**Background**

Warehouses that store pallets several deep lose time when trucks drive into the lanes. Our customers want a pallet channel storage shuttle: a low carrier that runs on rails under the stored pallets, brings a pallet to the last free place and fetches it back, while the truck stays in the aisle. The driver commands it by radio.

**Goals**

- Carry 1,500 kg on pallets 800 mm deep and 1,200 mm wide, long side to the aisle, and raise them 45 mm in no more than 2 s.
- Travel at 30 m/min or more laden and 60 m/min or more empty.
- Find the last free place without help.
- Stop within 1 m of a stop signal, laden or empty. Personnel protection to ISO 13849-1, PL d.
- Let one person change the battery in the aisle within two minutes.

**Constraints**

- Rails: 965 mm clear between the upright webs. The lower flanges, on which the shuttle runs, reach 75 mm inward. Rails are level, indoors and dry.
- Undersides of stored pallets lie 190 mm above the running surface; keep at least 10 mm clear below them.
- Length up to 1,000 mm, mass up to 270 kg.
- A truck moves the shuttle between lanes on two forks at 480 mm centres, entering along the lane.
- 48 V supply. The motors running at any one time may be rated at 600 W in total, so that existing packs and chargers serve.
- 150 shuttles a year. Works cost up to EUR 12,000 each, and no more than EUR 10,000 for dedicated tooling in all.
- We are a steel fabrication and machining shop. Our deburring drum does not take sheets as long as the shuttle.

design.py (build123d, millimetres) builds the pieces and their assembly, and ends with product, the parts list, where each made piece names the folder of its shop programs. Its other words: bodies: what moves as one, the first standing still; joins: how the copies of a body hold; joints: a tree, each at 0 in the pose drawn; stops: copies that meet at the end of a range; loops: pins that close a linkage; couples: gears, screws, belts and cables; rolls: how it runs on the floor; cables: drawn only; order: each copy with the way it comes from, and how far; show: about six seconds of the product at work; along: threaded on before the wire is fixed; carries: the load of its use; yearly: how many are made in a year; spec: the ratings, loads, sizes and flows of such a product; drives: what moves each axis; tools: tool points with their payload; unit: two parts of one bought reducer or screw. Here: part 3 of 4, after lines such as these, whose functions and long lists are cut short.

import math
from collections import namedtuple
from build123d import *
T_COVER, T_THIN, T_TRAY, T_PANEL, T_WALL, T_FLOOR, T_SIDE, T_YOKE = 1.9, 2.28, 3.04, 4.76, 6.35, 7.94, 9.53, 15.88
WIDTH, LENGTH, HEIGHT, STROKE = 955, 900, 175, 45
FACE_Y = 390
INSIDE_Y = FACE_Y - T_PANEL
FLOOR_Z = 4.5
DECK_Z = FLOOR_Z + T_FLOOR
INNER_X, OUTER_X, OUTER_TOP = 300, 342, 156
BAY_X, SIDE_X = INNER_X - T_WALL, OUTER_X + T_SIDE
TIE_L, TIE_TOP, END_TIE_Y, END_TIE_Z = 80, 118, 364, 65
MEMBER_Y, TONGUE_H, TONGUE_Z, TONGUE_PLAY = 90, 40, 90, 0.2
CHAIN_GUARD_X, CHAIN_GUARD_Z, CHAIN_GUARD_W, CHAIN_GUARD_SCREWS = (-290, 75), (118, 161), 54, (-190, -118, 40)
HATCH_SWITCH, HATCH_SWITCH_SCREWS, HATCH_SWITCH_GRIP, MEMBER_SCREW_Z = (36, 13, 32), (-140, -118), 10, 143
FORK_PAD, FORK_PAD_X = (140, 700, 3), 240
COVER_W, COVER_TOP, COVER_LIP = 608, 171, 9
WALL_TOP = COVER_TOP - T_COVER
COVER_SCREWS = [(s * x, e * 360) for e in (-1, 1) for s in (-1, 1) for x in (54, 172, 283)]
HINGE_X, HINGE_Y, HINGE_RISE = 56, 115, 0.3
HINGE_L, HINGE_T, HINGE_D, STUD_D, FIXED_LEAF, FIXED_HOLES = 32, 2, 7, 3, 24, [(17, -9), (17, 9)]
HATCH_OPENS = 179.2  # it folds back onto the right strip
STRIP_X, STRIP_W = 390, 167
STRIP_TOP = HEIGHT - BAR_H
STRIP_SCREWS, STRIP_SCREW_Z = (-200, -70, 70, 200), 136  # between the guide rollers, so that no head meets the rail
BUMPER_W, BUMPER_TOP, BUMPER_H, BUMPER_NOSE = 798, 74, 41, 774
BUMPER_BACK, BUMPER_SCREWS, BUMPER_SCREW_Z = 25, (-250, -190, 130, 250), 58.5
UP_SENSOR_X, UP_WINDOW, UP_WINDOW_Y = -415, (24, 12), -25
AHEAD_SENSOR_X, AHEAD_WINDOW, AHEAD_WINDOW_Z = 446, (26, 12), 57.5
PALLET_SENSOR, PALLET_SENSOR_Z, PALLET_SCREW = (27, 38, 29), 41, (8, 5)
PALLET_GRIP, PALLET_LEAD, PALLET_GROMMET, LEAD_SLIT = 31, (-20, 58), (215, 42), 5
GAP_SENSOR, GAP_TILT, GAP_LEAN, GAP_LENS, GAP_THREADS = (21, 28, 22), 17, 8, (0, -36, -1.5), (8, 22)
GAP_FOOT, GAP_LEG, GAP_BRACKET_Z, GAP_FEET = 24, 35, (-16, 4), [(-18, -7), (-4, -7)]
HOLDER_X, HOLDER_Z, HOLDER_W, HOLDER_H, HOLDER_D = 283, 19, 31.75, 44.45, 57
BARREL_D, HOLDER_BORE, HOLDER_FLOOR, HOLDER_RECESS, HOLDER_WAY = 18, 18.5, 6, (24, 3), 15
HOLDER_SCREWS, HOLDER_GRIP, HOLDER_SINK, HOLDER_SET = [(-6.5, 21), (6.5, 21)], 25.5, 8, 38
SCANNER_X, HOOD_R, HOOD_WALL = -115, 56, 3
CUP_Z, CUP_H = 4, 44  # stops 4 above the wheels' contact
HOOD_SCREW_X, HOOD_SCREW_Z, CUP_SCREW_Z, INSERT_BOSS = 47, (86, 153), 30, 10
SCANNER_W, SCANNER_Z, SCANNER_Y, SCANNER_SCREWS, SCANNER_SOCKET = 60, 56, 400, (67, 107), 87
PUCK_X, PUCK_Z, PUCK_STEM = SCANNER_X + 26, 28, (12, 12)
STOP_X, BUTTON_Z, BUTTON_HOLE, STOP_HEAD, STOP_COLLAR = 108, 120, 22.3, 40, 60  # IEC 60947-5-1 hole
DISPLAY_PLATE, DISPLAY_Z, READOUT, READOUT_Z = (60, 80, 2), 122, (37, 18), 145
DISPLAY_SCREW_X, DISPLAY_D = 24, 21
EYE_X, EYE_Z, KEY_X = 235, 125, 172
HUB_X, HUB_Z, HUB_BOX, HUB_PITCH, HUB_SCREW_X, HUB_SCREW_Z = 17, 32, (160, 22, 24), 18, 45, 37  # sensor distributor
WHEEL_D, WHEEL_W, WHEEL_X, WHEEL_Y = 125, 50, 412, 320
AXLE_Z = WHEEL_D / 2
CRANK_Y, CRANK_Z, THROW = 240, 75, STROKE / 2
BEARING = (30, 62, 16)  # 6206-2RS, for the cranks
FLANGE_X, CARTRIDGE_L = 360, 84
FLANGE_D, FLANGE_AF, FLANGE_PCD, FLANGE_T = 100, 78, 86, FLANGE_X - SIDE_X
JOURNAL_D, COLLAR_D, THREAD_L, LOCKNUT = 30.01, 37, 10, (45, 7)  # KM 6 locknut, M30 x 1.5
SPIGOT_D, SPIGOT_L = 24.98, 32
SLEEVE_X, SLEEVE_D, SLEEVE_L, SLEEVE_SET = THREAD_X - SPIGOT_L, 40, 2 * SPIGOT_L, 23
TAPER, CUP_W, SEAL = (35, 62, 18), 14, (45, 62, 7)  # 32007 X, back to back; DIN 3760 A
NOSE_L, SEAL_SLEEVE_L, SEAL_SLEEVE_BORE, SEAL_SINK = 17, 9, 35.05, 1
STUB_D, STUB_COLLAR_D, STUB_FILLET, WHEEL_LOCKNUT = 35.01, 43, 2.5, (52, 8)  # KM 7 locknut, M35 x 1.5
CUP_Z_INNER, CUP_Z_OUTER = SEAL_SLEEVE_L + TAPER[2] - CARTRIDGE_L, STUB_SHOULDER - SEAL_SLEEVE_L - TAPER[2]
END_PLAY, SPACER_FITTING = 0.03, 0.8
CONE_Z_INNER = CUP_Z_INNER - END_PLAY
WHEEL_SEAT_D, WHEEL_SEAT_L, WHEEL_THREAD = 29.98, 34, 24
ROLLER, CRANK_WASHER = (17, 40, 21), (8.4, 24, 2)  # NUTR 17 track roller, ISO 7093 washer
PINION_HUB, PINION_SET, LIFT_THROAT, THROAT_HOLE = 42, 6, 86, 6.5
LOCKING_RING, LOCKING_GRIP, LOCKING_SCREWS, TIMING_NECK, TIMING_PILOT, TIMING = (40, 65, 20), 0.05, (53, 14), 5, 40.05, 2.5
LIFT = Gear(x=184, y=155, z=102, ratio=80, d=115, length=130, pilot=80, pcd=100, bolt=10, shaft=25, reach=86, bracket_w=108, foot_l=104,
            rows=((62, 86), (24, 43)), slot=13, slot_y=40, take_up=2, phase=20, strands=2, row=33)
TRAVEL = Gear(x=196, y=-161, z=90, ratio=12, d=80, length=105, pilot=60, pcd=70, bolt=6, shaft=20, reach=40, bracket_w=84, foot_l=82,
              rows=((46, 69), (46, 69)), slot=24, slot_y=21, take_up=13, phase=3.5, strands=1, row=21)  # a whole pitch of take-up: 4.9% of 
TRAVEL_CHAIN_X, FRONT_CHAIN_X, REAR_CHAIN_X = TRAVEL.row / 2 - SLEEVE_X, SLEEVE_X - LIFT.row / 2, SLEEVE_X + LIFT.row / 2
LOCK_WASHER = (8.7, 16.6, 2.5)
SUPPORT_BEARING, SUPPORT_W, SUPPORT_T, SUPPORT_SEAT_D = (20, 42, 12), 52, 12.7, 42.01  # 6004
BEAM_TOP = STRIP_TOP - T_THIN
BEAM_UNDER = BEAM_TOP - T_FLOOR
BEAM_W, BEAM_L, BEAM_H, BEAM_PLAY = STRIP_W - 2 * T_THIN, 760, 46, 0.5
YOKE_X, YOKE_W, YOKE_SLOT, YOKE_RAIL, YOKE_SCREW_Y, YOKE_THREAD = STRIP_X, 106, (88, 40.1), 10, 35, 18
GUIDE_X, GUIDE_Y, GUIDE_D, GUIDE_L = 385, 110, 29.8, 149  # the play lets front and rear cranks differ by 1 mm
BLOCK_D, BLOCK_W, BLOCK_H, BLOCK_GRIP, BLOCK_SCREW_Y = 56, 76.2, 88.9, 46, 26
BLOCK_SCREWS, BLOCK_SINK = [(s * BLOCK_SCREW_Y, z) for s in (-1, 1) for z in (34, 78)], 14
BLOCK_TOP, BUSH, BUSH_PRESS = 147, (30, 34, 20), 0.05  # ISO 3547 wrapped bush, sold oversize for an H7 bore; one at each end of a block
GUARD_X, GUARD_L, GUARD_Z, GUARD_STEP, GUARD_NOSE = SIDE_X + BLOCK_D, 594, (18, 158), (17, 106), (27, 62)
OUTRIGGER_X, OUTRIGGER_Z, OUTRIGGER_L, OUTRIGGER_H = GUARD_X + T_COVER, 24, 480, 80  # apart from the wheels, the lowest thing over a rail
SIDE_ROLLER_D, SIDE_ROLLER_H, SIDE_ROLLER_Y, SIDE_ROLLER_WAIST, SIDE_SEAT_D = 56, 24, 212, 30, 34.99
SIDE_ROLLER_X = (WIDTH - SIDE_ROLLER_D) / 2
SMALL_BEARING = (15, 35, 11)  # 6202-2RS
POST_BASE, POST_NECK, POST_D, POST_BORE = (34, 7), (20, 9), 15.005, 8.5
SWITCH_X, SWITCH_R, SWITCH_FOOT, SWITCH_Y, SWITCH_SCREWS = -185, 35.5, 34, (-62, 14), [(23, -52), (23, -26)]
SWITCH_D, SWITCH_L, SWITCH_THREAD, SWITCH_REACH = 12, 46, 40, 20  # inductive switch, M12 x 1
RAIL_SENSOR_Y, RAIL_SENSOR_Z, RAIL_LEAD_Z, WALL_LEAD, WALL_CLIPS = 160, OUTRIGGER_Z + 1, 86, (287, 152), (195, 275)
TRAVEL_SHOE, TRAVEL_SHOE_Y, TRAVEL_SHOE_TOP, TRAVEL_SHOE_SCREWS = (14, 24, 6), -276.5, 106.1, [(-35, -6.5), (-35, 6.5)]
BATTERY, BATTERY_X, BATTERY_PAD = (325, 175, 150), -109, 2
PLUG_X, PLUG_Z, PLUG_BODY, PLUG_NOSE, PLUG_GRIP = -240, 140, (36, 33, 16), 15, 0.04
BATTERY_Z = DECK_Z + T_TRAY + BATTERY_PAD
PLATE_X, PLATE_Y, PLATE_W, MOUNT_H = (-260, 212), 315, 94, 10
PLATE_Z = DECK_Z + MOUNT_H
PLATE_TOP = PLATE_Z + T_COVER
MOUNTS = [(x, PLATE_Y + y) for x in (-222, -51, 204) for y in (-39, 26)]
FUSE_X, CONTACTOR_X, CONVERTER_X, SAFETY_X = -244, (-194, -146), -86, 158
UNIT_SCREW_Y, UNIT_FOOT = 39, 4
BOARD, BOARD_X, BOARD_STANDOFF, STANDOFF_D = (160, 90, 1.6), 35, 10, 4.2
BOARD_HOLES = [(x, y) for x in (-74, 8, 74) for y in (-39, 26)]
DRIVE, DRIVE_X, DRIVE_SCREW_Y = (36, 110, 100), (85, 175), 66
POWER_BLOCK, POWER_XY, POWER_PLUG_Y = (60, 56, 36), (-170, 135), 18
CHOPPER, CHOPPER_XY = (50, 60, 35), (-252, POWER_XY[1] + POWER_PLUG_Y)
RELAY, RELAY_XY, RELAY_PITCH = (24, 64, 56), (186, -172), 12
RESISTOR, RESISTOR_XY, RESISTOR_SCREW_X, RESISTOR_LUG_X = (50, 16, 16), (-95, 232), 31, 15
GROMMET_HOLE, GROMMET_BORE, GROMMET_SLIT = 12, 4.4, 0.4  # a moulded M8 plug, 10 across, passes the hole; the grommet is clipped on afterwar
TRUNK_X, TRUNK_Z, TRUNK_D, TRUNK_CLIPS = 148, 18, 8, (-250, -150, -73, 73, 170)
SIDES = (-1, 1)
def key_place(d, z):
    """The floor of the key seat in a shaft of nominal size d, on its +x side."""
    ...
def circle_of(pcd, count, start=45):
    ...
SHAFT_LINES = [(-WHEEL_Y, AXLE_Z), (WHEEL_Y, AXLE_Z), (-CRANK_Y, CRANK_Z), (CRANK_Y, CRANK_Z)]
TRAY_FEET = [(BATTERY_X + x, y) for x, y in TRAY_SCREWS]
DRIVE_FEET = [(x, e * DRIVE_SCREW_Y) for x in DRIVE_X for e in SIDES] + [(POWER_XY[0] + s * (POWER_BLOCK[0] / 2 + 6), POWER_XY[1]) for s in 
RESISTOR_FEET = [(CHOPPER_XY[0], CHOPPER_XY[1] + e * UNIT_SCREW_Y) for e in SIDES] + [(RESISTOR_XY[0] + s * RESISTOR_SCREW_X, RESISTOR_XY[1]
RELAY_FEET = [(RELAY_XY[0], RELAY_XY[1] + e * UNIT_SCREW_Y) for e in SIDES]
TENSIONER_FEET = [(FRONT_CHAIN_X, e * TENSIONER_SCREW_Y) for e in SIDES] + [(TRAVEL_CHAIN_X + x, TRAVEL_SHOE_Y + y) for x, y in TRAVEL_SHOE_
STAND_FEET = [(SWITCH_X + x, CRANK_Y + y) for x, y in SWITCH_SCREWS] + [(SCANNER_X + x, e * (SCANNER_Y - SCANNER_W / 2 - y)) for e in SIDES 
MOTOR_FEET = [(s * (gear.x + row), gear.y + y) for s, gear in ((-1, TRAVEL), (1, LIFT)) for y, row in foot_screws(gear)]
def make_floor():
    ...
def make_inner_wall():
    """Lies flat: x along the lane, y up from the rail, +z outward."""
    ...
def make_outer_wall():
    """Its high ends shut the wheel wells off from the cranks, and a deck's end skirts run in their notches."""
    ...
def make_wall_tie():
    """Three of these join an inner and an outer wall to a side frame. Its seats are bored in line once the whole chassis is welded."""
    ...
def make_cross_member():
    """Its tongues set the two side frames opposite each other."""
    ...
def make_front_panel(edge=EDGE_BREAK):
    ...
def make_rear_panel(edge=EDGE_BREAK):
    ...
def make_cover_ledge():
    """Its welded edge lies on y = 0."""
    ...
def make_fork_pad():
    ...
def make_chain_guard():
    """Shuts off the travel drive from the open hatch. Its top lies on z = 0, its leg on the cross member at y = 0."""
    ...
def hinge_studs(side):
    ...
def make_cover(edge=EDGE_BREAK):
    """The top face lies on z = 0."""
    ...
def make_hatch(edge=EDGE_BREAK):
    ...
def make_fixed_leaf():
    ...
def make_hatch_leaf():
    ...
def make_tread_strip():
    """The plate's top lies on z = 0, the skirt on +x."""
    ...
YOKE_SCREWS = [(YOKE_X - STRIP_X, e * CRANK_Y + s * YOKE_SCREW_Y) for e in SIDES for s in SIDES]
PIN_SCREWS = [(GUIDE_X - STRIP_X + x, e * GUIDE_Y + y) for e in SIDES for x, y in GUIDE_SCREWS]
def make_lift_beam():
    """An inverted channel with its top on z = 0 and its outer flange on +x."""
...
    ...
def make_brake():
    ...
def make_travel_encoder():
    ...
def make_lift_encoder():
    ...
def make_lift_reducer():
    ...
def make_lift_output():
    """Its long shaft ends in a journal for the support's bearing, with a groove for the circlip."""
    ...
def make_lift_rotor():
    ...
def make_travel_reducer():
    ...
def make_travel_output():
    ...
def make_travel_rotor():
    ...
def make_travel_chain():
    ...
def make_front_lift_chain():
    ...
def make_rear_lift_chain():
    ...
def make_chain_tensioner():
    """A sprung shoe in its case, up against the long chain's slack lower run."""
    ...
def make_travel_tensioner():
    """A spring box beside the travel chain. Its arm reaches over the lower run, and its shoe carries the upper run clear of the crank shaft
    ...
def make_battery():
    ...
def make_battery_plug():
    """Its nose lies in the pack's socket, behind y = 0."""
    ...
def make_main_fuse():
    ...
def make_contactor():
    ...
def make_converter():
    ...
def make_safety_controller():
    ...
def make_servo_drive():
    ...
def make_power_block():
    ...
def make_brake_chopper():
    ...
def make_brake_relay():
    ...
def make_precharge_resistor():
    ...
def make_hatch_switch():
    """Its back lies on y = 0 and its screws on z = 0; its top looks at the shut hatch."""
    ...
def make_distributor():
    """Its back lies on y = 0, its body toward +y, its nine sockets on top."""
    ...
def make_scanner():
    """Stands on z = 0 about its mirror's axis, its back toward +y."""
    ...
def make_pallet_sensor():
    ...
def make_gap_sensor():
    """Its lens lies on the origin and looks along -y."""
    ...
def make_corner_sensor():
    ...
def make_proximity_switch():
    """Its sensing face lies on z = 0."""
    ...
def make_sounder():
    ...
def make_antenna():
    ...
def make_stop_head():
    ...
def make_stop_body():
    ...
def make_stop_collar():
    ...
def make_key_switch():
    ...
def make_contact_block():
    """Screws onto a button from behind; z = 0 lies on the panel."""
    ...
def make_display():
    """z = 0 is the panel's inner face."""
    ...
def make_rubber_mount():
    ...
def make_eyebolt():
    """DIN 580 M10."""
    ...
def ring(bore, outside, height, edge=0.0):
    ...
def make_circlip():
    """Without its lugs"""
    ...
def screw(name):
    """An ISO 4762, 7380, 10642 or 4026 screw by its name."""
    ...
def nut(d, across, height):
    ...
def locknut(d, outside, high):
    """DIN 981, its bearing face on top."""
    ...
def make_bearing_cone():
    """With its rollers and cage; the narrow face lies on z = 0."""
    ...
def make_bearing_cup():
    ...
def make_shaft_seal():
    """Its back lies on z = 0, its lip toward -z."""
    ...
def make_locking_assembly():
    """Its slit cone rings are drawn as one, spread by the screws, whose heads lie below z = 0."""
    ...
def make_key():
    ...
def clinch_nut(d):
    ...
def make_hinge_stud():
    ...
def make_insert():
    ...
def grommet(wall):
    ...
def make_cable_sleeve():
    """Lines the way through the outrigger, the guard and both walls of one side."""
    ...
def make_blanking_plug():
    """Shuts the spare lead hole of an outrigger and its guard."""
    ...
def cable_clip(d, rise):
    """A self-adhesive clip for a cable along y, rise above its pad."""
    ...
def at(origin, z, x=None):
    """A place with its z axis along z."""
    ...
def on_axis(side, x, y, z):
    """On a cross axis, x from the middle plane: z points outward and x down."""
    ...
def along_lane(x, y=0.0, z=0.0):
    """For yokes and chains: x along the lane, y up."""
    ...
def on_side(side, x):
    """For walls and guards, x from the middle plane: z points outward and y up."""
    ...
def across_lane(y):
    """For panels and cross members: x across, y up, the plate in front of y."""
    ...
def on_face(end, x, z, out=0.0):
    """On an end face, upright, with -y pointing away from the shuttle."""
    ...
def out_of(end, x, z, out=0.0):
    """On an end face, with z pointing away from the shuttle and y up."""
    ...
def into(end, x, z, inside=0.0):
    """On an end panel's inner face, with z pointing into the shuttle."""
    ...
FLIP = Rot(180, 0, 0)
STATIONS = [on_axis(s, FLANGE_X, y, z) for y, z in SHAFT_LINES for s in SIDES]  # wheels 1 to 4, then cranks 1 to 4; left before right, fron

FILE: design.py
WHEELS, CRANKS = STATIONS[:4], STATIONS[4:]
PINS = [crank * Pos(THROW, 0, PIN_Z) for crank in CRANKS]
CROSS_SHAFTS = [on_axis(1, 0, y, z) for y, z in (SHAFT_LINES[0], *SHAFT_LINES[2:])]
SLEEVES = [station * Pos(0, 0, SLEEVE_Z) for station in (WHEELS[1], *CRANKS[:3])]
AXLE_SPROCKET, LIFT_SPROCKET = WHEELS[0] * Pos(0, 0, SLEEVE_Z) * FLIP, CRANKS[3] * Pos(0, 0, SLEEVE_Z)
TIMING_SPROCKET = CRANKS[1] * Pos(0, 0, FRONT_CHAIN_X - FLANGE_X) * Rot(0, 0, TIMING)
SET_SCREWS = [(hub, z) for hub in (AXLE_SPROCKET, *SLEEVES[:3]) for z in SLEEVE_SETS] + [(LIFT_SPROCKET, z) for z in LIFT_SETS] + [(SLEEVES[3], SLEEVE_SET)]
TRAVEL_AT, LIFT_AT = on_axis(-1, TRAVEL.x, TRAVEL.y, TRAVEL.z), on_axis(1, LIFT.x, LIFT.y, LIFT.z)
TRAVEL_MOTOR, LIFT_MOTOR = TRAVEL_AT * Pos(0, 0, -TRAVEL.length), LIFT_AT * Pos(0, 0, -LIFT.length)
TRAVEL_SHAFT, LIFT_SHAFT = TRAVEL_AT * Rot(0, 0, -TRAVEL.phase), LIFT_AT * Rot(0, 0, LIFT.phase)
PINIONS = [shaft * Pos(0, 0, abs(x) + rim_width(gear) / 2 - gear.row - gear.x)
           for shaft, gear, x in ((TRAVEL_SHAFT, TRAVEL, TRAVEL_CHAIN_X), (LIFT_SHAFT, LIFT, FRONT_CHAIN_X), (LIFT_SHAFT, LIFT, REAR_CHAIN_X))]
SUPPORT_AT = LIFT_AT * Pos(0, 0, LIFT.reach)
TIE_X = (INNER_X + OUTER_X) / 2
TIES = [place for s in SIDES for place in (Pos(s * TIE_X, 0, TIE_TOP - T_WALL), *[at((s * TIE_X, e * END_TIE_Y, END_TIE_Z), (0, e, 0), (1, 0, 0)) for e in SIDES])]
STRIPS = [Location((s * STRIP_X, 0, STRIP_TOP), 90 - 90 * s) for s in SIDES]
BEAMS = [strip * Pos(0, 0, -T_THIN) for strip in STRIPS]
GUIDES = [Location((s * GUIDE_X, e * GUIDE_Y, 0), 90 - 90 * s) for s in SIDES for e in SIDES]
GUARDS = [on_side(s, GUARD_X) for s in SIDES]
OUTRIGGERS = [Location((s * OUTRIGGER_X, 0, OUTRIGGER_Z), 90 - 90 * s) for s in SIDES]
POSTS = [Pos(s * SIDE_ROLLER_X, e * SIDE_ROLLER_Y, OUTRIGGER_Z + T_FLOOR) for s in SIDES for e in SIDES]
RAIL_SENSORS = [(s * SIDE_ROLLER_X, RAIL_SENSOR_Y) for s in SIDES]
GAP_BRACKETS = [on_face(e, -e * AHEAD_SENSOR_X, AHEAD_WINDOW_Z) * Rot(0, GAP_LEAN, 0) for e in SIDES]
MEMBER_FACE = MEMBER_Y + T_WALL
HOLDERS = [out_of(e, s * HOLDER_X, HOLDER_Z) for e in SIDES for s in SIDES]
HINGES = [Pos(HINGE_X, e * HINGE_Y, COVER_TOP + HINGE_RISE) for e in SIDES]
BOARD_Z = PLATE_Z + BOARD_STANDOFF


def back_to_back(inner, outer):
    """In each wheel cartridge: one copy that points inward from inner, and one that points outward from outer."""
    return [wheel * place for wheel in WHEELS for place in (Pos(0, 0, inner) * FLIP, Pos(0, 0, outer))]


def set_screw_place(hub, z, shaft, length):
    """Opposite the key, with its tip on the shaft."""
    return hub * at((-shaft / 2 - length, 0, z), (-1, 0, 0))


# ---------------------------------------------------------------- the assembly
# Class 8.8; those on turning or lifting pieces go in with medium thread locker
SCREWS = {
    "Cartridge screw": "ISO4762 M6x16", "Wheel screw": "ISO4762 M12x25", "Crank screw": "ISO7380 M8x12", "Hub set screw": "ISO4026 M6x6",
    "Flag screw": "ISO4762 M6x20", "Lift flange screw": "ISO7380 M10x20", "Travel flange screw": "ISO4762 M6x16", "Foot screw": "ISO4762 M8x20",
    "Block screw": "ISO4762 M8x55", "Guard screw": "ISO7380 M5x8", "Post screw": "ISO4762 M8x45", "Yoke screw": "ISO10642 M8x20", "Pin screw": "ISO10642 M8x20",
    "Strip screw": "ISO7380 M5x8", "Cover screw": "ISO7380 M6x8", "Bumper screw": "ISO4762 M6x12",
    "Hood screw": "ISO4762 M4x10", "Holder screw": "ISO4762 M4x30", "Sensor set screw": "ISO4026 M4x6", "Sensor screw": "ISO4762 M4x35",
    "Scanner screw": "ISO4762 M5x10", "Stand screw": "ISO4762 M5x10", "Distributor screw": "ISO4762 M4x20", "Display screw": "ISO4762 M3x25",
    "Tray screw": "ISO10642 M3x8", "Tensioner screw": "ISO4762 M5x10", "Unit screw": "ISO4762 M4x8", "Drive screw": "ISO4762 M4x10",
    "Plate screw": "ISO4762 M4x6", "Board screw": "ISO4762 M3x8", "Outrigger screw": "ISO4762 M8x25", "Chain guard screw": "ISO4762 M4x8",
    "Hatch switch screw": "ISO4762 M4x16", "Gap bracket screw": "ISO4762 M4x6", "Gap sensor screw": "ISO4762 M3x8"}


def copies(shape, places):
    return [place * shape for place in places]


def screws(name, places):
    return copies(screw(SCREWS[name]), places)


if __name__ == "__main__":
    motor, brake = make_motor(), make_brake()
    bearings = [crank * Pos(0, 0, z) for crank in CRANKS for z in (-CARTRIDGE_L, -BEARING[2])]
    small_bearings = [post * Pos(0, 0, POST_NECK[1] + z) for post in POSTS for z in (0, SIDE_ROLLER_H - SMALL_BEARING[2])]

    hood_screws = [(e, SCANNER_X + s * HOOD_SCREW_X, z) for e in SIDES for z in (*HOOD_SCREW_Z, CUP_SCREW_Z) for s in SIDES]
    feet = [Pos(x, y, DECK_Z + T_SIDE) for x, y in MOTOR_FEET]
    switches = [at((SWITCH_X - SWITCH_REACH, CRANK_Y, CRANK_Z - s * SWITCH_R), (1, 0, 0), (0, 1, 0)) for s in SIDES]
    assembly = Compound(children=[
        Pos(0, 0, FLOOR_Z) * make_floor(),  # Floor-1
        *copies(make_inner_wall(), [on_side(s, BAY_X) for s in SIDES]),  # Inner wall
        *copies(make_outer_wall(), [on_side(s, OUTER_X) for s in SIDES]),  # Outer wall
        *copies(make_wall_tie(), TIES),  # Wall tie
        *copies(make_cross_member(), [across_lane(-MEMBER_Y), across_lane(MEMBER_FACE)]),  # Cross member
        across_lane(-INSIDE_Y) * make_front_panel(),  # Front panel-1
        across_lane(FACE_Y) * make_rear_panel(),  # Rear panel-1
        *copies(make_cover_ledge(), [on_face(e, 0, WALL_TOP - T_WALL, -T_PANEL) for e in SIDES]),  # Cover ledge
        *copies(make_fork_pad(), [Pos(s * FORK_PAD_X, 0, FLOOR_Z - FORK_PAD[2]) for s in SIDES]),  # Fork pad
        Pos(0, -MEMBER_FACE, CHAIN_GUARD_Z[1]) * make_chain_guard(),  # Chain guard-1
        *screws("Chain guard screw", [at((x, -MEMBER_FACE - T_COVER, MEMBER_SCREW_Z), (0, -1, 0)) for x in CHAIN_GUARD_SCREWS]),  # Chain guard screw
        Pos(0, MEMBER_FACE, MEMBER_SCREW_Z) * make_hatch_switch(),  # Hatch switch-1
        *screws("Hatch switch screw", [at((x, MEMBER_FACE + HATCH_SWITCH_GRIP, MEMBER_SCREW_Z), (0, 1, 0)) for x in HATCH_SWITCH_SCREWS]),  # Hatch switch screw
        Pos(0, 0, COVER_TOP) * make_cover(),  # Cover-1
        *screws("Cover screw", [Pos(x, y, COVER_TOP) for x, y in COVER_SCREWS]),  # Cover screw
        Pos(0, 0, COVER_TOP) * make_hatch(),  # Hatch-1
        *copies(make_fixed_leaf(), HINGES),  # Fixed leaf
        *copies(make_hatch_leaf(), HINGES),  # Hatch leaf
        *copies(make_hinge_stud(), [Pos(x, y, COVER_TOP) * FLIP for s in SIDES for x, y in hinge_studs(s)]),  # Hinge stud
        *copies(nut(STUD_D, 5.5, 2.4), [Pos(x, y, WALL_TOP - HINGE_T) * FLIP for s in SIDES for x, y in hinge_studs(s)]),  # Hinge nut
        *copies(make_tread_strip(), STRIPS),  # Tread strip
        *screws("Strip screw", [strip * at((STRIP_W / 2, y, STRIP_SCREW_Z - STRIP_TOP), (1, 0, 0)) for strip in STRIPS for y in STRIP_SCREWS]),  # Strip screw
        *copies(make_lift_beam(), BEAMS),  # Lift beam
        *copies(make_end_skirt(), [at((s * STRIP_X, e * BEAM_L / 2, BEAM_TOP), (0, e, 0), (-e, 0, 0)) for s in SIDES for e in SIDES]),  # End skirt
        *copies(make_yoke(), [along_lane(s * YOKE_X - T_YOKE / 2, e * CRANK_Y, CRANK_Z - THROW) for s in SIDES for e in SIDES]),  # Yoke
        *screws("Yoke screw", [beam * Pos(x, y) for beam in BEAMS for x, y in YOKE_SCREWS]),  # Yoke screw
        *copies(make_guide_pin(), [guide * Pos(0, 0, BEAM_UNDER) * FLIP for guide in GUIDES]),  # Guide pin
        *screws("Pin screw", [beam * Pos(x, y) for beam in BEAMS for x, y in PIN_SCREWS]),  # Pin screw
        *copies(make_guide_block(), [guide * Pos(0, 0, BLOCK_TOP) for guide in GUIDES]),  # Guide block
        *copies(ring(BUSH[0], BUSH[1] + BUSH_PRESS, BUSH[2], 0.3), [guide * Pos(0, 0, BLOCK_TOP - z) for guide in GUIDES for z in (BLOCK_H, BUSH[2])]),  # Guide bush
        *screws("Block screw", [guide * at((BLOCK_GRIP - BLOCK_BACK, y, BLOCK_TOP - z), (1, 0, 0)) for guide in GUIDES for y, z in BLOCK_SCREWS]),  # Block screw
        *copies(make_side_guard(), GUARDS),  # Side guard
        *screws("Guard screw", [guard * Pos(x, y, T_COVER) for guard in GUARDS for x, y in GUARD_SCREWS]),  # Guard screw
        *copies(make_outrigger(), OUTRIGGERS),  # Outrigger
        *screws("Outrigger screw", [guard * Pos(x, y, T_COVER + T_FLOOR) for guard in GUARDS for x, y in OUTRIGGER_SCREWS]),  # Outrigger screw
        *copies(make_wheel_cartridge(), WHEELS),  # Wheel cartridge
        *copies(make_cartridge(), CRANKS),  # Cartridge
        *screws("Cartridge screw", [station * Pos(x, y) for station in STATIONS for x, y in circle_of(FLANGE_PCD, 4)]),  # Cartridge screw
        *copies(ring(BEARING[0], 40.3, BEARING[2], 0.4), bearings),  # Inner ring
        *copies(ring(40.4, BEARING[1], BEARING[2], 0.4), bearings),  # Outer ring
        *copies(make_bearing_spacer(), [crank * Pos(0, 0, BEARING[2] - CARTRIDGE_L) for crank in CRANKS]),  # Bearing spacer
        *copies(locknut(BEARING[0], *LOCKNUT), [crank * Pos(0, 0, -CARTRIDGE_L - LOCKNUT[1]) for crank in CRANKS]),  # Locknut
        *copies(make_bearing_cone(), back_to_back(CONE_Z_INNER, CUP_Z_OUTER)),  # Bearing cone
        *copies(make_bearing_cup(), back_to_back(CUP_Z_INNER, CUP_Z_OUTER)),  # Bearing cup
        *copies(make_wheel_spacer(), [wheel * Pos(0, 0, CONE_Z_INNER) for wheel in WHEELS]),  # Wheel spacer
        *copies(make_seal_sleeve(), back_to_back(CONE_Z_INNER - TAPER[2], CUP_Z_OUTER + TAPER[2])),  # Seal sleeve
        *copies(make_shaft_seal(), back_to_back(SEAL_SINK - CARTRIDGE_L, NOSE_L)),  # Shaft seal
        *copies(locknut(TAPER[0], *WHEEL_LOCKNUT), [wheel * Pos(0, 0, -CARTRIDGE_L - END_PLAY - WHEEL_LOCKNUT[1]) for wheel in WHEELS]),  # Wheel locknut
        *copies(make_drive_stub(), WHEELS[:2]),  # Drive stub
        *copies(make_idler_stub(), WHEELS[2:]),  # Idler stub
        *copies(make_crank(), CRANKS),  # Crank
        *copies(make_cross_shaft(), CROSS_SHAFTS),  # Cross shaft
        *copies(make_key(), [shaft * key_place(25, s * SHAFT_KEY_Z).location for shaft in CROSS_SHAFTS for s in SIDES]),  # Shaft key
        *copies(make_key(), [station * key_place(25, SPIGOT_KEY_Z).location for station in WHEELS[:2] + CRANKS]),  # Stub key
        *copies(make_key(), [station * key_place(30, WHEEL_KEY_Z).location for station in WHEELS]),  # Wheel key
        *copies(make_coupling_sleeve(), SLEEVES),  # Coupling sleeve
        AXLE_SPROCKET * make_axle_sprocket(),  # Axle sprocket-1
        LIFT_SPROCKET * make_lift_sprocket(),  # Lift sprocket-1
        TIMING_SPROCKET * make_timing_sprocket(),  # Timing sprocket-1
        TIMING_SPROCKET * Pos(0, 0, -rim_width(LIFT) / 2) * make_locking_assembly(),  # Locking assembly-1
        *screws("Hub set screw", [set_screw_place(hub, z, SPIGOT_D, 6) for hub, z in SET_SCREWS]),  # Hub set screw
        *screws("Flag screw", [set_screw_place(SLEEVES[3], -SLEEVE_SET, SPIGOT_D, 20)]),  # Flag screw
        *screws("Hub set screw", [set_screw_place(hub, PINION_SET, gear.shaft - 0.02, 6) for hub, gear in zip(PINIONS, (TRAVEL, LIFT, LIFT))]),  # Hub set screw
        *copies(make_wheel_hub(), [wheel * Pos(0, 0, WHEEL_Z) for wheel in WHEELS]),  # Wheel hub
        *copies(make_tyre(), [wheel * Pos(0, 0, WHEEL_Z + WHEEL_W / 2) for wheel in WHEELS]),  # Tyre
        *copies(ring(13, 37, 3), [wheel * Pos(0, 0, WHEEL_Z + WHEEL_SEAT_L) for wheel in WHEELS]),  # Wheel washer
        *screws("Wheel screw", [wheel * Pos(0, 0, WHEEL_Z + WHEEL_SEAT_L + 3) for wheel in WHEELS]),  # Wheel screw
        *copies(ring(ROLLER[0], 27, ROLLER[2], 0.3), PINS),  # Track roller bush
        *copies(ring(27.1, ROLLER[1], ROLLER[2] - 1, 0.8), [pin * Pos(0, 0, 0.5) for pin in PINS]),  # Track roller
        *copies(ring(*CRANK_WASHER), [pin * Pos(0, 0, ROLLER[2]) for pin in PINS]),  # Crank washer
        *screws("Crank screw", [pin * Pos(0, 0, ROLLER[2] + CRANK_WASHER[2]) for pin in PINS]),  # Crank screw
        *copies(make_roller_post(), POSTS),  # Roller post
        *copies(make_guide_roller(), [post * Pos(0, 0, POST_NECK[1]) for post in POSTS]),  # Guide roller
        *copies(ring(SMALL_BEARING[0], 21.4, SMALL_BEARING[2], 0.4), small_bearings),  # Small inner ring
        *copies(ring(21.5, SMALL_BEARING[1], SMALL_BEARING[2], 0.3), small_bearings),  # Small outer ring
        *copies(ring(8.4, 21, 4), [post * Pos(0, 0, POST_H) for post in POSTS]),  # Post washer
        *screws("Post screw", [post * Pos(0, 0, POST_H + 4) for post in POSTS]),  # Post screw
        TRAVEL_AT * make_travel_bracket(),  # Travel bracket-1
        Location((-TRAVEL.x, TRAVEL.y, DECK_Z), 180) * make_travel_foot(),  # Travel foot-1
        TRAVEL_AT * make_travel_reducer(),  # Travel reducer-1
        TRAVEL_SHAFT * make_travel_output(),  # Travel output-1
        TRAVEL_MOTOR * motor,  # Travel motor-1
        TRAVEL_MOTOR * make_travel_rotor(),  # Travel rotor-1
        TRAVEL_MOTOR * brake,  # Travel brake-1
        TRAVEL_MOTOR * make_travel_encoder(),  # Travel encoder-1
        PINIONS[0] * make_travel_pinion(),  # Travel pinion-1
        *screws("Travel flange screw", [TRAVEL_AT * Pos(x, y, T_SIDE) for x, y in circle_of(TRAVEL.pcd, 4)]),  # Travel flange screw
        LIFT_AT * make_lift_bracket(),  # Lift bracket-1
        Pos(LIFT.x, LIFT.y, DECK_Z) * make_lift_foot(),  # Lift foot-1
        SUPPORT_AT * make_lift_support(),  # Lift support-1
        SUPPORT_AT * ring(SUPPORT_BEARING[0], 27, SUPPORT_BEARING[2], 0.3),  # Support inner ring-1
        SUPPORT_AT * ring(27.1, *SUPPORT_BEARING[1:], 0.3),  # Support outer ring-1
        SUPPORT_AT * Pos(0, 0, SUPPORT_BEARING[2]) * make_circlip(),  # Circlip-1
        LIFT_AT * make_lift_reducer(),  # Lift reducer-1
        LIFT_SHAFT * make_lift_output(),  # Lift output-1
        LIFT_MOTOR * motor,  # Lift motor-1
        LIFT_MOTOR * make_lift_rotor(),  # Lift rotor-1
        LIFT_MOTOR * brake,  # Lift brake-1
        LIFT_MOTOR * make_lift_encoder(),  # Lift encoder-1
        *copies(make_lift_pinion(), PINIONS[1:]),  # Lift pinion
        *screws("Lift flange screw", [LIFT_AT * Pos(x, y, T_SIDE) for x, y in circle_of(LIFT.pcd, 4)]),  # Lift flange screw
        *copies(ring(*LOCK_WASHER), feet),  # Foot washer
        *screws("Foot screw", [foot * Pos(0, 0, LOCK_WASHER[2]) for foot in feet]),  # Foot screw
        along_lane(TRAVEL_CHAIN_X, -WHEEL_Y, AXLE_Z) * make_travel_chain(),  # Travel chain-1
        along_lane(FRONT_CHAIN_X, -CRANK_Y, CRANK_Z) * make_front_lift_chain(),  # Front lift chain-1
        along_lane(REAR_CHAIN_X, CRANK_Y, CRANK_Z) * make_rear_lift_chain(),  # Rear lift chain-1
        Pos(FRONT_CHAIN_X, 0, DECK_Z) * make_chain_tensioner(),  # Chain tensioner-1
        Pos(TRAVEL_CHAIN_X, TRAVEL_SHOE_Y, DECK_Z) * make_travel_tensioner(),  # Travel tensioner-1
        *screws("Tensioner screw", [Pos(x, y, DECK_Z + UNIT_FOOT) for x, y in TENSIONER_FEET]),  # Tensioner screw
        Pos(SWITCH_X, CRANK_Y, DECK_Z) * make_switch_bracket(),  # Switch bracket-1
        *copies(make_proximity_switch(), switches),  # Lift switch
        *copies(nut(SWITCH_D, 18, 6), [switch * Pos(0, 0, SWITCH_REACH + z) for switch in switches for z in (-6, T_THIN)] + [Pos(x, y, OUTRIGGER_Z + T_FLOOR) for x, y in RAIL_SENSORS]),  # Switch nut
        *copies(make_proximity_switch(), [Pos(x, y, RAIL_SENSOR_Z) for x, y in RAIL_SENSORS]),  # Rail sensor
        *copies(make_cable_sleeve(), [on_axis(s, OUTRIGGER_X + T_FLOOR, RAIL_SENSOR_Y, RAIL_LEAD_Z) for s in SIDES]),  # Cable sleeve
        *copies(make_blanking_plug(), [on_axis(s, OUTRIGGER_X + T_FLOOR, -RAIL_SENSOR_Y, RAIL_LEAD_Z) for s in SIDES]),  # Blanking plug
        *copies(cable_clip(TRUNK_D, TRUNK_Z - DECK_Z), [Pos(TRUNK_X, y, DECK_Z) for y in TRUNK_CLIPS]),  # Cable clip
        *copies(cable_clip(3, BAY_X - WALL_LEAD[0]), [at((s * BAY_X, y, WALL_LEAD[1]), (-s, 0, 0), (0, 0, 1)) for s in SIDES for y in WALL_CLIPS]),  # Wall clip
        *screws("Stand screw", [Pos(x, y, DECK_Z + T_THIN) for x, y in STAND_FEET]),  # Stand screw
        on_face(-1, 0, BUMPER_TOP) * make_front_bumper(),  # Front bumper-1
        on_face(1, 0, BUMPER_TOP) * make_rear_bumper(),  # Rear bumper-1
        *copies(make_left_box(), [on_face(e, e * BUMPER_W / 2, BUMPER_TOP) for e in SIDES]),  # Left box
        *copies(make_right_box(), [on_face(e, -e * BUMPER_W / 2, BUMPER_TOP) for e in SIDES]),  # Right box
        *copies(clinch_nut(6), [out_of(e, x, BUMPER_SCREW_Z, T_THIN) for e in SIDES for x in BUMPER_SCREWS]),  # Clinch nut
        *screws("Bumper screw", [into(e, x, BUMPER_SCREW_Z) for e in SIDES for x in BUMPER_SCREWS]),  # Bumper screw
        *copies(make_scanner_hood(), [on_face(e, SCANNER_X, BUMPER_TOP) for e in SIDES]),  # Scanner hood
        *copies(make_scanner_mask(), [out_of(e, SCANNER_X, 0) for e in SIDES]),  # Scanner mask
        *copies(make_scanner_cup(), [on_face(e, SCANNER_X, CUP_Z) for e in SIDES]),  # Scanner cup
        *copies(make_insert(), [into(*place, -T_PANEL) for place in hood_screws]),  # Insert
        *screws("Hood screw", [into(*place) for place in hood_screws]),  # Hood screw
        *copies(make_scanner(), [on_face(e, SCANNER_X, SCANNER_Z, SCANNER_Y - FACE_Y) for e in SIDES]),  # Scanner
        *copies(make_scanner_stand(), [on_face(e, SCANNER_X, DECK_Z, SCANNER_Y - SCANNER_W / 2 - FACE_Y) for e in SIDES]),  # Scanner stand
        *screws("Scanner screw", [into(e, SCANNER_X, z, INSIDE_Y - SCANNER_Y + SCANNER_W / 2 + T_THIN) for e in SIDES for z in SCANNER_SCREWS]),  # Scanner screw
        *copies(make_sensor_holder(), HOLDERS),  # Sensor holder
        *copies(make_corner_sensor(), [holder * Pos(0, 0, HOLDER_FLOOR) for holder in HOLDERS]),  # Corner sensor
        *screws("Sensor set screw", [holder * at((BARREL_D / 2 + 6, 0, HOLDER_SET), (1, 0, 0)) for holder in HOLDERS]),  # Sensor set screw
        *screws("Holder screw", [holder * Pos(x, y, HOLDER_GRIP) for holder in HOLDERS for x, y in HOLDER_SCREWS]),  # Holder screw
        *copies(make_pallet_sensor(), [on_face(e, -e * UP_SENSOR_X, PALLET_SENSOR_Z) for e in SIDES]),  # Pallet sensor
        *screws("Sensor screw", [out_of(e, -e * UP_SENSOR_X + s * PALLET_SCREW[0], PALLET_SENSOR_Z + PALLET_SCREW[1], PALLET_GRIP) for e in SIDES for s in SIDES]),  # Sensor screw
        *copies(make_gap_bracket(), GAP_BRACKETS),  # Gap bracket
        *screws("Gap bracket screw", [bracket * at((x, -T_COVER, z), (0, -1, 0)) for bracket in GAP_BRACKETS for x, z in GAP_FEET]),  # Gap bracket screw
        *copies(make_gap_sensor(), [bracket * gap_sensor_place() for bracket in GAP_BRACKETS]),  # Gap sensor
        *screws("Gap sensor screw", [bracket * gap_sensor_place() * at((GAP_SENSOR[0] / 2 + T_COVER, y, 0), (1, 0, 0)) for bracket in GAP_BRACKETS for y in GAP_THREADS]),  # Gap sensor screw
        *copies(grommet(T_PANEL), [out_of(e, s * x, z) for e in SIDES for s in SIDES for x, z in (PALLET_GROMMET, (HOLDER_X, HOLDER_Z))]),  # Grommet
        *copies(grommet(T_THIN), [on_axis(s, BUMPER_W / 2, e * (FACE_Y - PALLET_LEAD[0]), PALLET_LEAD[1]) for e in SIDES for s in SIDES]),  # Bumper grommet
        out_of(-1, PUCK_X, PUCK_Z) * make_sounder(),  # Sounder-1
        out_of(1, PUCK_X, PUCK_Z) * make_antenna(),  # Antenna-1
        *copies(nut(PUCK_STEM[0], 18, 6), [into(e, PUCK_X, PUCK_Z) for e in SIDES]),  # Puck nut
        *copies(make_stop_collar(), [out_of(e, STOP_X, BUTTON_Z) for e in SIDES]),  # Stop collar
        *copies(make_stop_body(), [out_of(e, STOP_X, BUTTON_Z, 1) for e in SIDES]),  # Stop body
        *copies(make_stop_head(), [out_of(e, STOP_X, BUTTON_Z, 1) for e in SIDES]),  # Stop button
        out_of(1, KEY_X, BUTTON_Z) * make_key_switch(),  # Key switch-1
        *copies(make_contact_block(), [out_of(e, x, BUTTON_Z, -T_PANEL) for e, x in ((-1, STOP_X), (1, STOP_X), (1, KEY_X))]),  # Contact block
        out_of(-1, 0, DISPLAY_Z) * make_display_plate(),  # Display plate-1
        out_of(-1, 0, READOUT_Z, -T_PANEL) * make_display(),  # Display-1
        *screws("Display screw", [into(-1, s * DISPLAY_SCREW_X, READOUT_Z, DISPLAY_D) for s in SIDES]),  # Display screw
        *copies(make_eyebolt(), [out_of(1, s * EYE_X, EYE_Z) for s in SIDES]),  # Eyebolt
        *copies(nut(10, 16, 8.4), [into(1, s * EYE_X, EYE_Z) for s in SIDES]),  # Eyebolt nut
        *copies(make_distributor(), [on_face(e, HUB_X, HUB_Z, -T_PANEL) for e in SIDES]),  # Distributor
        *screws("Distributor screw", [into(e, HUB_X + s * HUB_SCREW_X, HUB_SCREW_Z, 16) for e in SIDES for s in SIDES]),  # Distributor screw
        Pos(BATTERY_X, 0, DECK_Z) * make_battery_tray(),  # Battery tray-1
        Pos(BATTERY_X, 0, DECK_Z + T_TRAY) * make_battery_pad(),  # Battery pad-1
        *screws("Tray screw", [Pos(x, y, DECK_Z + T_TRAY) for x, y in TRAY_FEET]),  # Tray screw
        Pos(BATTERY_X, 0, BATTERY_Z) * make_battery(),  # Battery-1
        Pos(PLUG_X, BATTERY[1] / 2, PLUG_Z) * make_battery_plug(),  # Battery plug-1
        *copies(make_servo_drive(), [Pos(x, 0, DECK_Z) for x in DRIVE_X]),  # Servo drive
        Pos(*POWER_XY, DECK_Z) * make_power_block(),  # Drive fuse block-1
        Pos(*CHOPPER_XY, DECK_Z) * make_brake_chopper(),  # Brake chopper-1
        Pos(*RESISTOR_XY, DECK_Z) * make_precharge_resistor(),  # Precharge resistor-1
        Pos(*RELAY_XY, DECK_Z) * make_brake_relay(),  # Brake relay-1
        *screws("Drive screw", [Pos(x, y, DECK_Z + UNIT_FOOT) for x, y in DRIVE_FEET + RESISTOR_FEET + RELAY_FEET]),  # Drive screw
        *copies(make_rubber_mount(), [Pos(x, y, DECK_Z) for x, y in MOUNTS]),  # Rubber mount
        Pos(0, PLATE_Y, PLATE_Z) * make_electronics_plate(),  # Electronics plate-1
        *screws("Plate screw", [Pos(x, y, PLATE_TOP) for x, y in MOUNTS]),  # Plate screw
        Pos(FUSE_X, PLATE_Y, PLATE_TOP) * make_main_fuse(),  # Main fuse-1
        *copies(make_contactor(), [Pos(x, PLATE_Y, PLATE_TOP) for x in CONTACTOR_X]),  # Contactor
        Pos(CONVERTER_X, PLATE_Y, PLATE_TOP) * make_converter(),  # Converter-1
        Pos(SAFETY_X, PLATE_Y, PLATE_TOP) * make_safety_controller(),  # Safety controller-1

        *screws("Unit screw", [Pos(x, PLATE_Y + y, PLATE_TOP + UNIT_FOOT) for x, y in UNIT_SCREWS]),  # Unit screw
        *copies(clinch_nut(4), [Pos(x, PLATE_Y + y, PLATE_Z) * FLIP for x, y in UNIT_SCREWS]),  # Plate nut
        *copies(ring(3, STANDOFF_D, BOARD_STANDOFF), [Pos(BOARD_X + x, PLATE_Y + y, PLATE_Z) for x, y in BOARD_HOLES]),  # Standoff
        Pos(BOARD_X, PLATE_Y, BOARD_Z) * make_control_board(),  # Control board-1
        *screws("Board screw", [Pos(BOARD_X + x, PLATE_Y + y, BOARD_Z + BOARD[2]) for x, y in BOARD_HOLES]),  # Board screw
    ])


# ---------------------------------------------------------------- the product
def named(piece, *numbers):
    return [f"{piece}-{n}" for n in numbers]


def first(piece, count, after=0):
    return named(piece, *range(after + 1, after + count + 1))


def share(piece, each, *numbers):
    """The copies that belong to the given owners, where each owner has so many."""
    return [copy for n in numbers for copy in first(piece, each, each * (n - 1))]


def made(name, material, finish, **more):
    return {name: {"folder": name.lower().replace(" ", "_"), "material": material, "finish": finish, **more}}


def bought(name, what, finish, grams=None, **more):
    return {name: {"bought": what, "finish": finish, **({"grams": grams} if grams else {}), **more}}


def thread(male, d, pitch, start, end):
    return {"male": male, "d": d, "pitch": pitch, "from": list(start), "to": list(end)}


def axial(male, d, pitch, start, end):
    return [thread(male, d, pitch, (0, 0, start), (0, 0, end))]


def gearmotor(name, gear, watts, grams, options):
    what = f"planetary gearmotor 48 V {watts} W 3000 rpm: brushless servo motor, reducer {gear.ratio}:1, 24 V spring brake 4 N m, {options}"
    flange_threads = [thread(False, gear.bolt, {6: 1, 10: 1.5}[gear.bolt], (x, y, 0), (x, y, -16)) for x, y in circle_of(gear.pcd, 4)]
    return {**bought(f"{name} reducer", what, "blackened steel", grams[0], threads=flange_threads), **bought(f"{name} output", what, "steel", grams[1]),
            **bought(f"{name} motor", what, "dark grey paint", 1900), **bought(f"{name} rotor", what, "steel", 900),
            **bought(f"{name} brake", what, "zinc steel", 700), **bought(f"{name} encoder", what, "black plastic", 80)}


S235, S355, DC01, C45, CRMO = "mild steel S235", "structural steel S355", "steel DC01", "steel C45", "alloy steel 42CrMo4"
TURQUOISE, WHITE, BLACK, ZINC, OXIDE = "#4fbfd2 paint", "#f4f5f6 paint", "#1b1d22 paint", "zinc steel", "blackened steel"
CRANK_THREAD, STUB_THREAD = [axial(True, d, 1.5, THREAD_Z, THREAD_Z + THREAD_L) for d in (BEARING[0], TAPER[0])]
DRIVE_WHEEL = "drive wheel 125 x 50 for 600 kg at 4 km/h: cast Vulkollan tread bonded to a steel centre, bore 30 H7 with keyway"
STOP_BUTTON = "emergency stop button 22 mm, 40 mm red mushroom head, twist to release"
PIECES = [
    *[made(name, S355, TURQUOISE) for name in ("Floor", "Inner wall", "Outer wall", "Wall tie", "Cross member", "Front panel", "Rear panel", "Cover ledge")],
    *[made(name, S355, WHITE) for name in ("Cover", "Hatch")],  # screwed on, the cover shares the twist of an uneven lane
    *[made(name, S355, BLACK) for name in ("Front bumper", "Rear bumper", "Left box", "Right box")],
    *[made(name, S235, TURQUOISE) for name in ("Lift beam", "End skirt")],
    *[made(name, S235, ZINC) for name in ("Scanner stand", "Switch bracket", "Gap bracket", "Guide block", "Outrigger")],
    *[made(name, S355, ZINC) for name in ("Lift bracket", "Lift foot", "Travel bracket", "Travel foot")],
    made("Side guard", DC01, TURQUOISE),
    *[made(name, "galvanised steel DX51D", ZINC) for name in ("Battery tray", "Electronics plate", "Chain guard")],
    *[made(name, "rubber NBR", "black rubber") for name in ("Fork pad", "Battery pad", "Scanner mask")],
    made("Scanner hood", "PA12", WHITE, inside=BLACK),
    made("Scanner cup", "PA12", WHITE),
    *[made(name, C45, OXIDE) for name in ("Cartridge", "Wheel cartridge", "Bearing spacer", "Cross shaft")],
    made("Coupling sleeve", CRMO, OXIDE),  # heat-treated bar, like the timing sprocket: the locking assembly presses on both
    *[made(name, C45, OXIDE) for name in ("Roller post", "Axle sprocket", "Lift sprocket")],
    made("Timing sprocket", CRMO, OXIDE),
    *[made(name, C45, OXIDE) for name in ("Travel pinion", "Lift pinion")],
    *[made(name, CRMO, OXIDE, threads=STUB_THREAD) for name in ("Drive stub", "Idler stub")],
    made("Crank", CRMO, OXIDE, threads=CRANK_THREAD),
    *[made(name, C45, "steel") for name in ("Seal sleeve", "Wheel spacer")],
    made("Tread strip", "aluminium 5052-H32", "aluminium"),
    made("Yoke", "wear steel 450 HB", OXIDE),
    made("Guide pin", C45, "chrome"),
    made("Guide roller", C45, OXIDE),
    made("Sensor holder", "aluminium 6061-T6", "aluminium"),
    made("Display plate", "acrylic", "white plastic"),
    made("Control board", "FR4", "#1d6b3a plastic"),
    made("Lift support", S355, ZINC),
    *[bought(name, f"{what} with medium thread lock" if name == "Crank screw" else what, ZINC) for name, what in SCREWS.items()],
    gearmotor("Travel", TRAVEL, 600, (1900, 900), "two-channel safety encoder PL d"),
    gearmotor("Lift", LIFT, 540, (6000, 3200), "encoder, long output shaft with an end journal"),
    bought("Wheel hub", DRIVE_WHEEL, OXIDE, 2200),
    bought("Tyre", DRIVE_WHEEL, "#c9742a plastic", 210, material="TPU"),
    *[bought(name, f"roller chain ISO 606 08B-{gear.strands}, {links} links", OXIDE, 9 * gear.strands * links)
      for name, gear, links in (("Travel chain", TRAVEL, 42), ("Front lift chain", LIFT, 82), ("Rear lift chain", LIFT, 34))],
    bought("Chain tensioner", "spring chain tensioner with slide shoe for 08B-2", "#2f7d4a plastic", 130),
    bought("Travel tensioner", "spring chain tensioner with side arm and slide shoe for 08B-1, 12 mm stroke", "#2f7d4a plastic", 110),
    bought("Locking assembly", "keyless locking assembly 40 x 65 x 20, 900 N m", "steel", 320),
    bought("Bearing cone", "tapered roller bearing 32007 X", "steel", 150),
    bought("Bearing cup", "tapered roller bearing 32007 X", "steel", 70),
    bought("Shaft seal", "radial shaft seal DIN 3760 A 45 x 62 x 7 NBR", "black rubber", 16, material="rubber NBR"),
    bought("Inner ring", "ball bearing 6206-2RS", "steel", 70),
    bought("Outer ring", "ball bearing 6206-2RS", "steel", 130),
    bought("Small inner ring", "BEARING 6202", "steel"),
    bought("Small outer ring", "BEARING 6202", "steel"),
    bought("Support inner ring", "BEARING 6004", "steel"),
    bought("Support outer ring", "BEARING 6004", "steel"),
    bought("Circlip", "circlip DIN 471 20 x 1.2", OXIDE, 1.5),
    bought("Track roller bush", "track roller bearing NUTR 17", "steel", 50),
    bought("Track roller", "track roller bearing NUTR 17", "steel", 100),
    bought("Guide bush", "PTFE-lined plain bush ISO 3547 30 x 34 x 20", "bronze", 30),
    bought("Locknut", "self-locking bearing locknut KM 6, M30 x 1.5", "steel", 43, threads=axial(False, BEARING[0], 1.5, 0, LOCKNUT[1])),
    bought("Wheel locknut", "self-locking bearing locknut KM 7, M35 x 1.5", "steel", 69, threads=axial(False, TAPER[0], 1.5, 0, WHEEL_LOCKNUT[1])),
    *[bought(name, "parallel key DIN 6885 A 8 x 7 x 25", "steel", 10) for name in ("Shaft key", "Stub key", "Wheel key")],
    bought("Crank washer", "large washer ISO 7093 M8", ZINC, 6),
    bought("Post washer", "heavy washer DIN 7349 M8", ZINC, 9),
    bought("Wheel washer", "large washer ISO 7093 M12", ZINC, 22),
    bought("Foot washer", "wedge-locking washer pair M8, wide", ZINC, 3),
    *[bought(name, "ISO4035 M12x1", ZINC) for name in ("Switch nut", "Puck nut")],
    bought("Eyebolt nut", "ISO4032 M10", ZINC),
    bought("Clinch nut", "CLINCH M6", ZINC),
    bought("Plate nut", "CLINCH M4", ZINC),
    bought("Insert", "INSERT M4x6", "brass"),
    bought("Standoff", "STANDOFF M3x10", ZINC),
    bought("Eyebolt", "eyebolt DIN 580 M10", ZINC, 110, threads=axial(True, 10, 1.5, 0, -17)),
    *[bought(name, f"slit cable grommet for a {GROMMET_HOLE} mm hole in a {wall} mm wall", "black rubber", 1, material="rubber") for name, wall in (("Grommet", 5), ("Bumper grommet", 2.3))],
    bought("Cable sleeve", "cable sleeve for a 15 mm hole, bore 11.5, 128 long", "black rubber", 10, material="rubber"),
    bought("Blanking plug", "blanking plug for a 16 mm hole in a 10 mm wall", "black rubber", 3, material="rubber"),
    bought("Cable clip", "self-adhesive clip for an 8 mm cable", "white plastic", 2),
    bought("Wall clip", "self-adhesive stand-off clip for a 3 mm cable", "white plastic", 2),
    bought("Rubber mount", "rubber mount 15 x 10, M4 stud and M4 thread", "black rubber", 6, threads=axial(True, 4, 0.7, 0, -6) + axial(False, 4, 0.7, MOUNT_H, MOUNT_H - 5)),
    *[bought(name, "strap hinge 32 wide, leaves 24 and 70 long", "stainless steel", grams) for name, grams in (("Fixed leaf", 17), ("Hatch leaf", 36))],
    bought("Hinge stud", "STUD M3x8", WHITE),
    bought("Hinge nut", "ISO4032 M3", ZINC),
    bought("Battery", "lithium-ion battery pack 48 V 20 Ah with protection board and thermistor", "dark grey plastic", 10500),
    bought("Battery plug", "keyed two-pole battery plug 50 A", "#2a55a8 plastic", 60),
    bought("Main fuse", "bolt-down fuse 58 V 50 A in its holder", "black plastic", 70),
    bought("Contactor", "contactor 48 V 100 A, coil 24 V, with mirror contact", "black plastic", 190),
    bought("Drive fuse block", "two-pole distribution block with two fuses 58 V 40 A", "grey plastic", 200),
    bought("Precharge resistor", "aluminium-clad resistor 47 ohm 50 W", "aluminium", 35),
    bought("Brake chopper", "brake chopper 48 V, switching at 56 V, with its resistor of 2.2 ohm: 1.4 kW peak, 50 W mean", "aluminium", 280),
    bought("Brake relay", "two-channel safety relay 24 V, PL d: two paths of 3 A, each through two force-guided contacts in series, with feedback contacts", "yellow plastic", 150),
    bought("Converter", "DC-DC converter 48 V to 24 V 100 W with input fuse and remote on/off", "aluminium", 300),
    bought("Safety controller", "programmable two-channel safety controller 24 V, PL d, with speed and direction monitor for two encoders", "yellow plastic", 280),
    bought("Servo drive", "servo drive 48 V 20 A, 45 A peak, with a 24 V input for logic and brake, brake output and encoder output", "dark grey paint", 600),
    bought("Distributor", "passive sensor distributor, six M8 and three M12 sockets", "grey plastic", 180),
    bought("Scanner", "safety laser scanner 24 V 4 W, 270 degrees, four field cases on two complementary pairs of inputs", "black plastic", 250,
           threads=[thread(False, 5, 0.8, (0, SCANNER_W / 2, z - SCANNER_Z), (0, SCANNER_W / 2 - 10, z - SCANNER_Z)) for z in SCANNER_SCREWS]),
    bought("Corner sensor", "laser distance sensor 24 V, 18 mm barrel", "stainless steel", 60),
    bought("Pallet sensor", "photoelectric sensor 24 V, looking up for pallet edges and overhanging loads", "black plastic", 45),
    bought("Gap sensor", "laser distance sensor 24 V, 0.1 to 3 m, looking ahead and up at stored pallets", "black plastic", 45,
           threads=[thread(False, 3, 0.5, (GAP_SENSOR[0] / 2, y, 0), (GAP_SENSOR[0] / 2 - 8, y, 0)) for y in GAP_THREADS]),
    bought("Hatch switch", "fail-safe inductive switch 24 V, PL d, 4 mm range", "yellow plastic", 40),
    *[bought(name, what, "chrome", 25, threads=axial(True, SWITCH_D, 1, 0, SWITCH_THREAD)) for name, what in (
        ("Lift switch", "inductive proximity switch M12 24 V, 4 mm range"), ("Rail sensor", "photoelectric sensor M12 24 V with background suppression, 50 mm range"))],
    bought("Sounder", "panel sounder 24 V", "black plastic", 15, threads=axial(True, PUCK_STEM[0], 1, 0, -PUCK_STEM[1])),
    bought("Antenna", "puck antenna 433 MHz", "black plastic", 25, threads=axial(True, PUCK_STEM[0], 1, 0, -PUCK_STEM[1])),
    bought("Stop button", STOP_BUTTON, "#e8402e plastic", 15),
    bought("Stop body", STOP_BUTTON, "yellow plastic", 20, threads=axial(True, 22, 1, 0, -20)),
    bought("Stop collar", "emergency stop legend disc 60 mm", "#f5d63d plastic", 4),
    bought("Key switch", "key switch 22 mm: off, on, and reset with spring return", "chrome", 45, threads=axial(True, 22, 1, 0, -20)),
    bought("Contact block", "two-channel contact block 24 V with its mounting nut", "black plastic", 35, threads=axial(False, 22, 1, 0, -18)),
    bought("Display", "LED status display module 24 V", "#1c1418 plastic", 40)]


def owned(numbers, **pieces):
    """The copies of the given owners; each piece is named with how many an owner has."""
    return [copy for piece, each in pieces.items() for copy in share(piece.replace("_", " "), each, *numbers)]


def wheel(*numbers):
    """What turns with these stubs."""
    return owned(numbers, Bearing_cone=2, Seal_sleeve=2, Wheel_spacer=1, Wheel_locknut=1, Wheel_hub=1, Tyre=1, Wheel_key=1, Wheel_washer=1, Wheel_screw=1)


def cross_drive(n):
    """Cross shaft n with its keys, hubs and set screws."""
    return owned([n], Cross_shaft=1, Shaft_key=2, Stub_key=2) + HUB_NAMES[n - 1] + HUB_SCREWS[n - 1]


def crank_shaft(n):
    return cross_drive(n + 1) + owned([n], Crank=2, Inner_ring=4, Bearing_spacer=2, Locknut=2, Track_roller_bush=2, Crank_washer=2, Crank_screw=2)


def deck(n):
    return owned([n], Lift_beam=1, End_skirt=2, Tread_strip=1, Strip_screw=4, Yoke=2, Yoke_screw=4, Guide_pin=2, Pin_screw=8)


HUB_NAMES = [["Axle sprocket-1", "Coupling sleeve-1"], [*named("Coupling sleeve", 2, 3), "Timing sprocket-1", "Locking assembly-1"], ["Coupling sleeve-4", "Lift sprocket-1"]]
HUB_SCREWS = [share("Hub set screw", 4, 1), share("Hub set screw", 4, 2), [*named("Hub set screw", 9, 10, 11), "Flag screw-1"]]
COVERED_SCREW = "Hub set screw-8"  # under the locking assembly, so it is tightened on the bench
STUB_NAMES = first("Drive stub", 2) + first("Idler stub", 2)
BUMPER_NAMES = ["Front bumper-1", "Rear bumper-1"]
PANEL_NAMES = ["Front panel-1", "Rear panel-1"]
FOUR = range(1, 5)
BODIES = {
    "chassis": ["Floor-1"],
    "axle": first("Drive stub", 2) + cross_drive(1) + wheel(1, 2),
    "left idler": ["Idler stub-1"] + wheel(3),
    "right idler": ["Idler stub-2"] + wheel(4),
    "travel pinion": ["Travel output-1", "Travel pinion-1", "Hub set screw-12"],
    "travel rotor": ["Travel rotor-1"],
    "front cranks": crank_shaft(1),
    "rear cranks": crank_shaft(2),
    "lift pinion": ["Lift output-1", *first("Lift pinion", 2), *named("Hub set screw", 13, 14), "Support inner ring-1", "Circlip-1"],
    "lift rotor": ["Lift rotor-1"],
    "left deck": deck(1),
    "right deck": deck(2),
    **{f"track roller {n}": [f"Track roller-{n}"] for n in FOUR},
    **{f"guide roller {n}": [f"Guide roller-{n}", *share("Small outer ring", 2, n)] for n in FOUR},
    "hatch": ["Hatch-1", *first("Hatch leaf", 2), *first("Hinge stud", 8), *first("Hinge nut", 8)]}

JOINS = [
    # MAG fillet welds
    *[["Floor-1", wall, "weld"] for wall in first("Inner wall", 2) + first("Outer wall", 2) + first("Cross member", 2) + PANEL_NAMES],
    *[[wall, panel, "weld"] for wall in first("Inner wall", 2) + first("Outer wall", 2) for panel in PANEL_NAMES],
    *[[wall, member, "weld"] for wall in first("Inner wall", 2) for member in first("Cross member", 2)],
    *[[f"{wall} wall-{n}", tie, "weld"] for n in (1, 2) for wall in ("Inner", "Outer") for tie in share("Wall tie", 3, n)],
    *[[panel, ledge, "weld"] for panel, ledge in zip(PANEL_NAMES, first("Cover ledge", 2))],
    *[[BUMPER_NAMES[n - 1], f"{box}-{n}", "weld"] for n in (1, 2) for box in ("Left box", "Right box")],
    *[[f"{name} foot-1", f"{name} bracket-1", "weld"] for name in ("Travel", "Lift")],
    ["Lift foot-1", "Lift support-1", "weld"],
    *[[f"Lift beam-{n}", skirt, "weld"] for n in (1, 2) for skirt in share("End skirt", 2, n)],
    *[["Floor-1", pad, "glue"] for pad in first("Fork pad", 2) + first("Cable clip", 5)],
    *[[sheet, stud, "press"] for sheet, studs in (("Hatch-1", first("Hinge stud", 8)), ("Cover-1", first("Hinge stud", 4, 8))) for stud in studs],
    *[[f"Inner wall-{n}", clip, "glue"] for n in (1, 2) for clip in share("Wall clip", 2, n)],
    ["Battery tray-1", "Battery pad-1", "glue"],
    ["Front panel-1", "Display plate-1", "glue"],
    *[[panel, mask, "glue"] for panel, mask in zip(PANEL_NAMES, first("Scanner mask", 2))],
    *[[f"Scanner {'hood' if k % 6 < 4 else 'cup'}-{k // 6 + 1}", insert, "press"] for k, insert in enumerate(first("Insert", 12))],  # set in hot
    *[[BUMPER_NAMES[n - 1], clinch, "press"] for n in (1, 2) for clinch in share("Clinch nut", 4, n)],
    *[["Electronics plate-1", clinched, "press"] for clinched in first("Standoff", 6) + first("Plate nut", 10)],
    *[[f"Cartridge-{n}", outer, "press"] for n in FOUR for outer in share("Outer ring", 2, n)],
    *[[f"Crank-{n}", inner, "press"] for n in FOUR for inner in share("Inner ring", 2, n)],
    ["Lift output-1", "Support inner ring-1", "press"],
    ["Lift output-1", "Circlip-1", "snap"],
    *[[f"Wheel cartridge-{n}", outer, "press"] for n in FOUR for outer in owned([n], Bearing_cup=2, Shaft_seal=2)],
    *[[stub, cone, "press"] for n, stub in enumerate(STUB_NAMES, 1) for cone in share("Bearing cone", 2, n)],
    *[["Locking assembly-1", hub, "press"] for hub in ("Coupling sleeve-3", "Timing sprocket-1")],  # slid on loose; its screws then draw up the cones, which make the press fit
    *[[f"Guide roller-{n}", outer, "press"] for n in FOUR for outer in share("Small outer ring", 2, n)],
    *[[f"Roller post-{n}", inner, "press"] for n in FOUR for inner in share("Small inner ring", 2, n)],
    *[[f"Guide block-{n}", bush, "press"] for n in FOUR for bush in share("Guide bush", 2, n)],
    ["Battery-1", "Battery pad-1", "rests"],
    ["Battery-1", "Battery plug-1", "press"]]  # held by its contact springs and pulled by hand

ACROSS, AHEAD, UP, DOWN = (1, 0, 0), (0, 1, 0), (0, 0, 1), (0, 0, -1)
LIFTING = (-1, 0, 0)  # in this sense the load hangs on the long chain's upper run, and the shoe has the slack one


def hinge(name, moves, place, axis=ACROSS, on="chassis", **more):
    return {"name": name, "type": "hinge", "on": on, "moves": moves, "at": list(place.position), "axis": list(axis), **more}


ROLLER_MIDDLES = [pin * Pos(0, 0, ROLLER[2] / 2) for pin in PINS]
JOINTS = [
    hinge("travel", "axle", CROSS_SHAFTS[0]),
    hinge("left idler", "left idler", WHEELS[2]),
    hinge("right idler", "right idler", WHEELS[3]),
    hinge("travel pinion", "travel pinion", TRAVEL_AT),
    hinge("travel rotor", "travel rotor", TRAVEL_MOTOR),
    hinge("lift", "rear cranks", CROSS_SHAFTS[2], LIFTING, range=[0, 180]),
    hinge("front cranks", "front cranks", CROSS_SHAFTS[1], LIFTING),
    hinge("lift pinion", "lift pinion", LIFT_AT, LIFTING),
    hinge("lift rotor", "lift rotor", LIFT_MOTOR, LIFTING),
    *[hinge(f"track roller {n}", f"track roller {n}", ROLLER_MIDDLES[n - 1], on="front cranks" if n < 3 else "rear cranks") for n in FOUR],
    *[{"name": name, "type": "slide", "on": "chassis", "moves": name, "at": [s * GUIDE_X, 0, BLOCK_TOP], "axis": list(UP), "range": [0, STROKE]} for name, s in (("left deck", -1), ("right deck", 1))],
    *[hinge(f"guide roller {n}", f"guide roller {n}", POSTS[n - 1], UP) for n in FOUR],
    hinge("hatch", "hatch", HINGES[0], AHEAD, range=[0, HATCH_OPENS], holds_by="hand")]
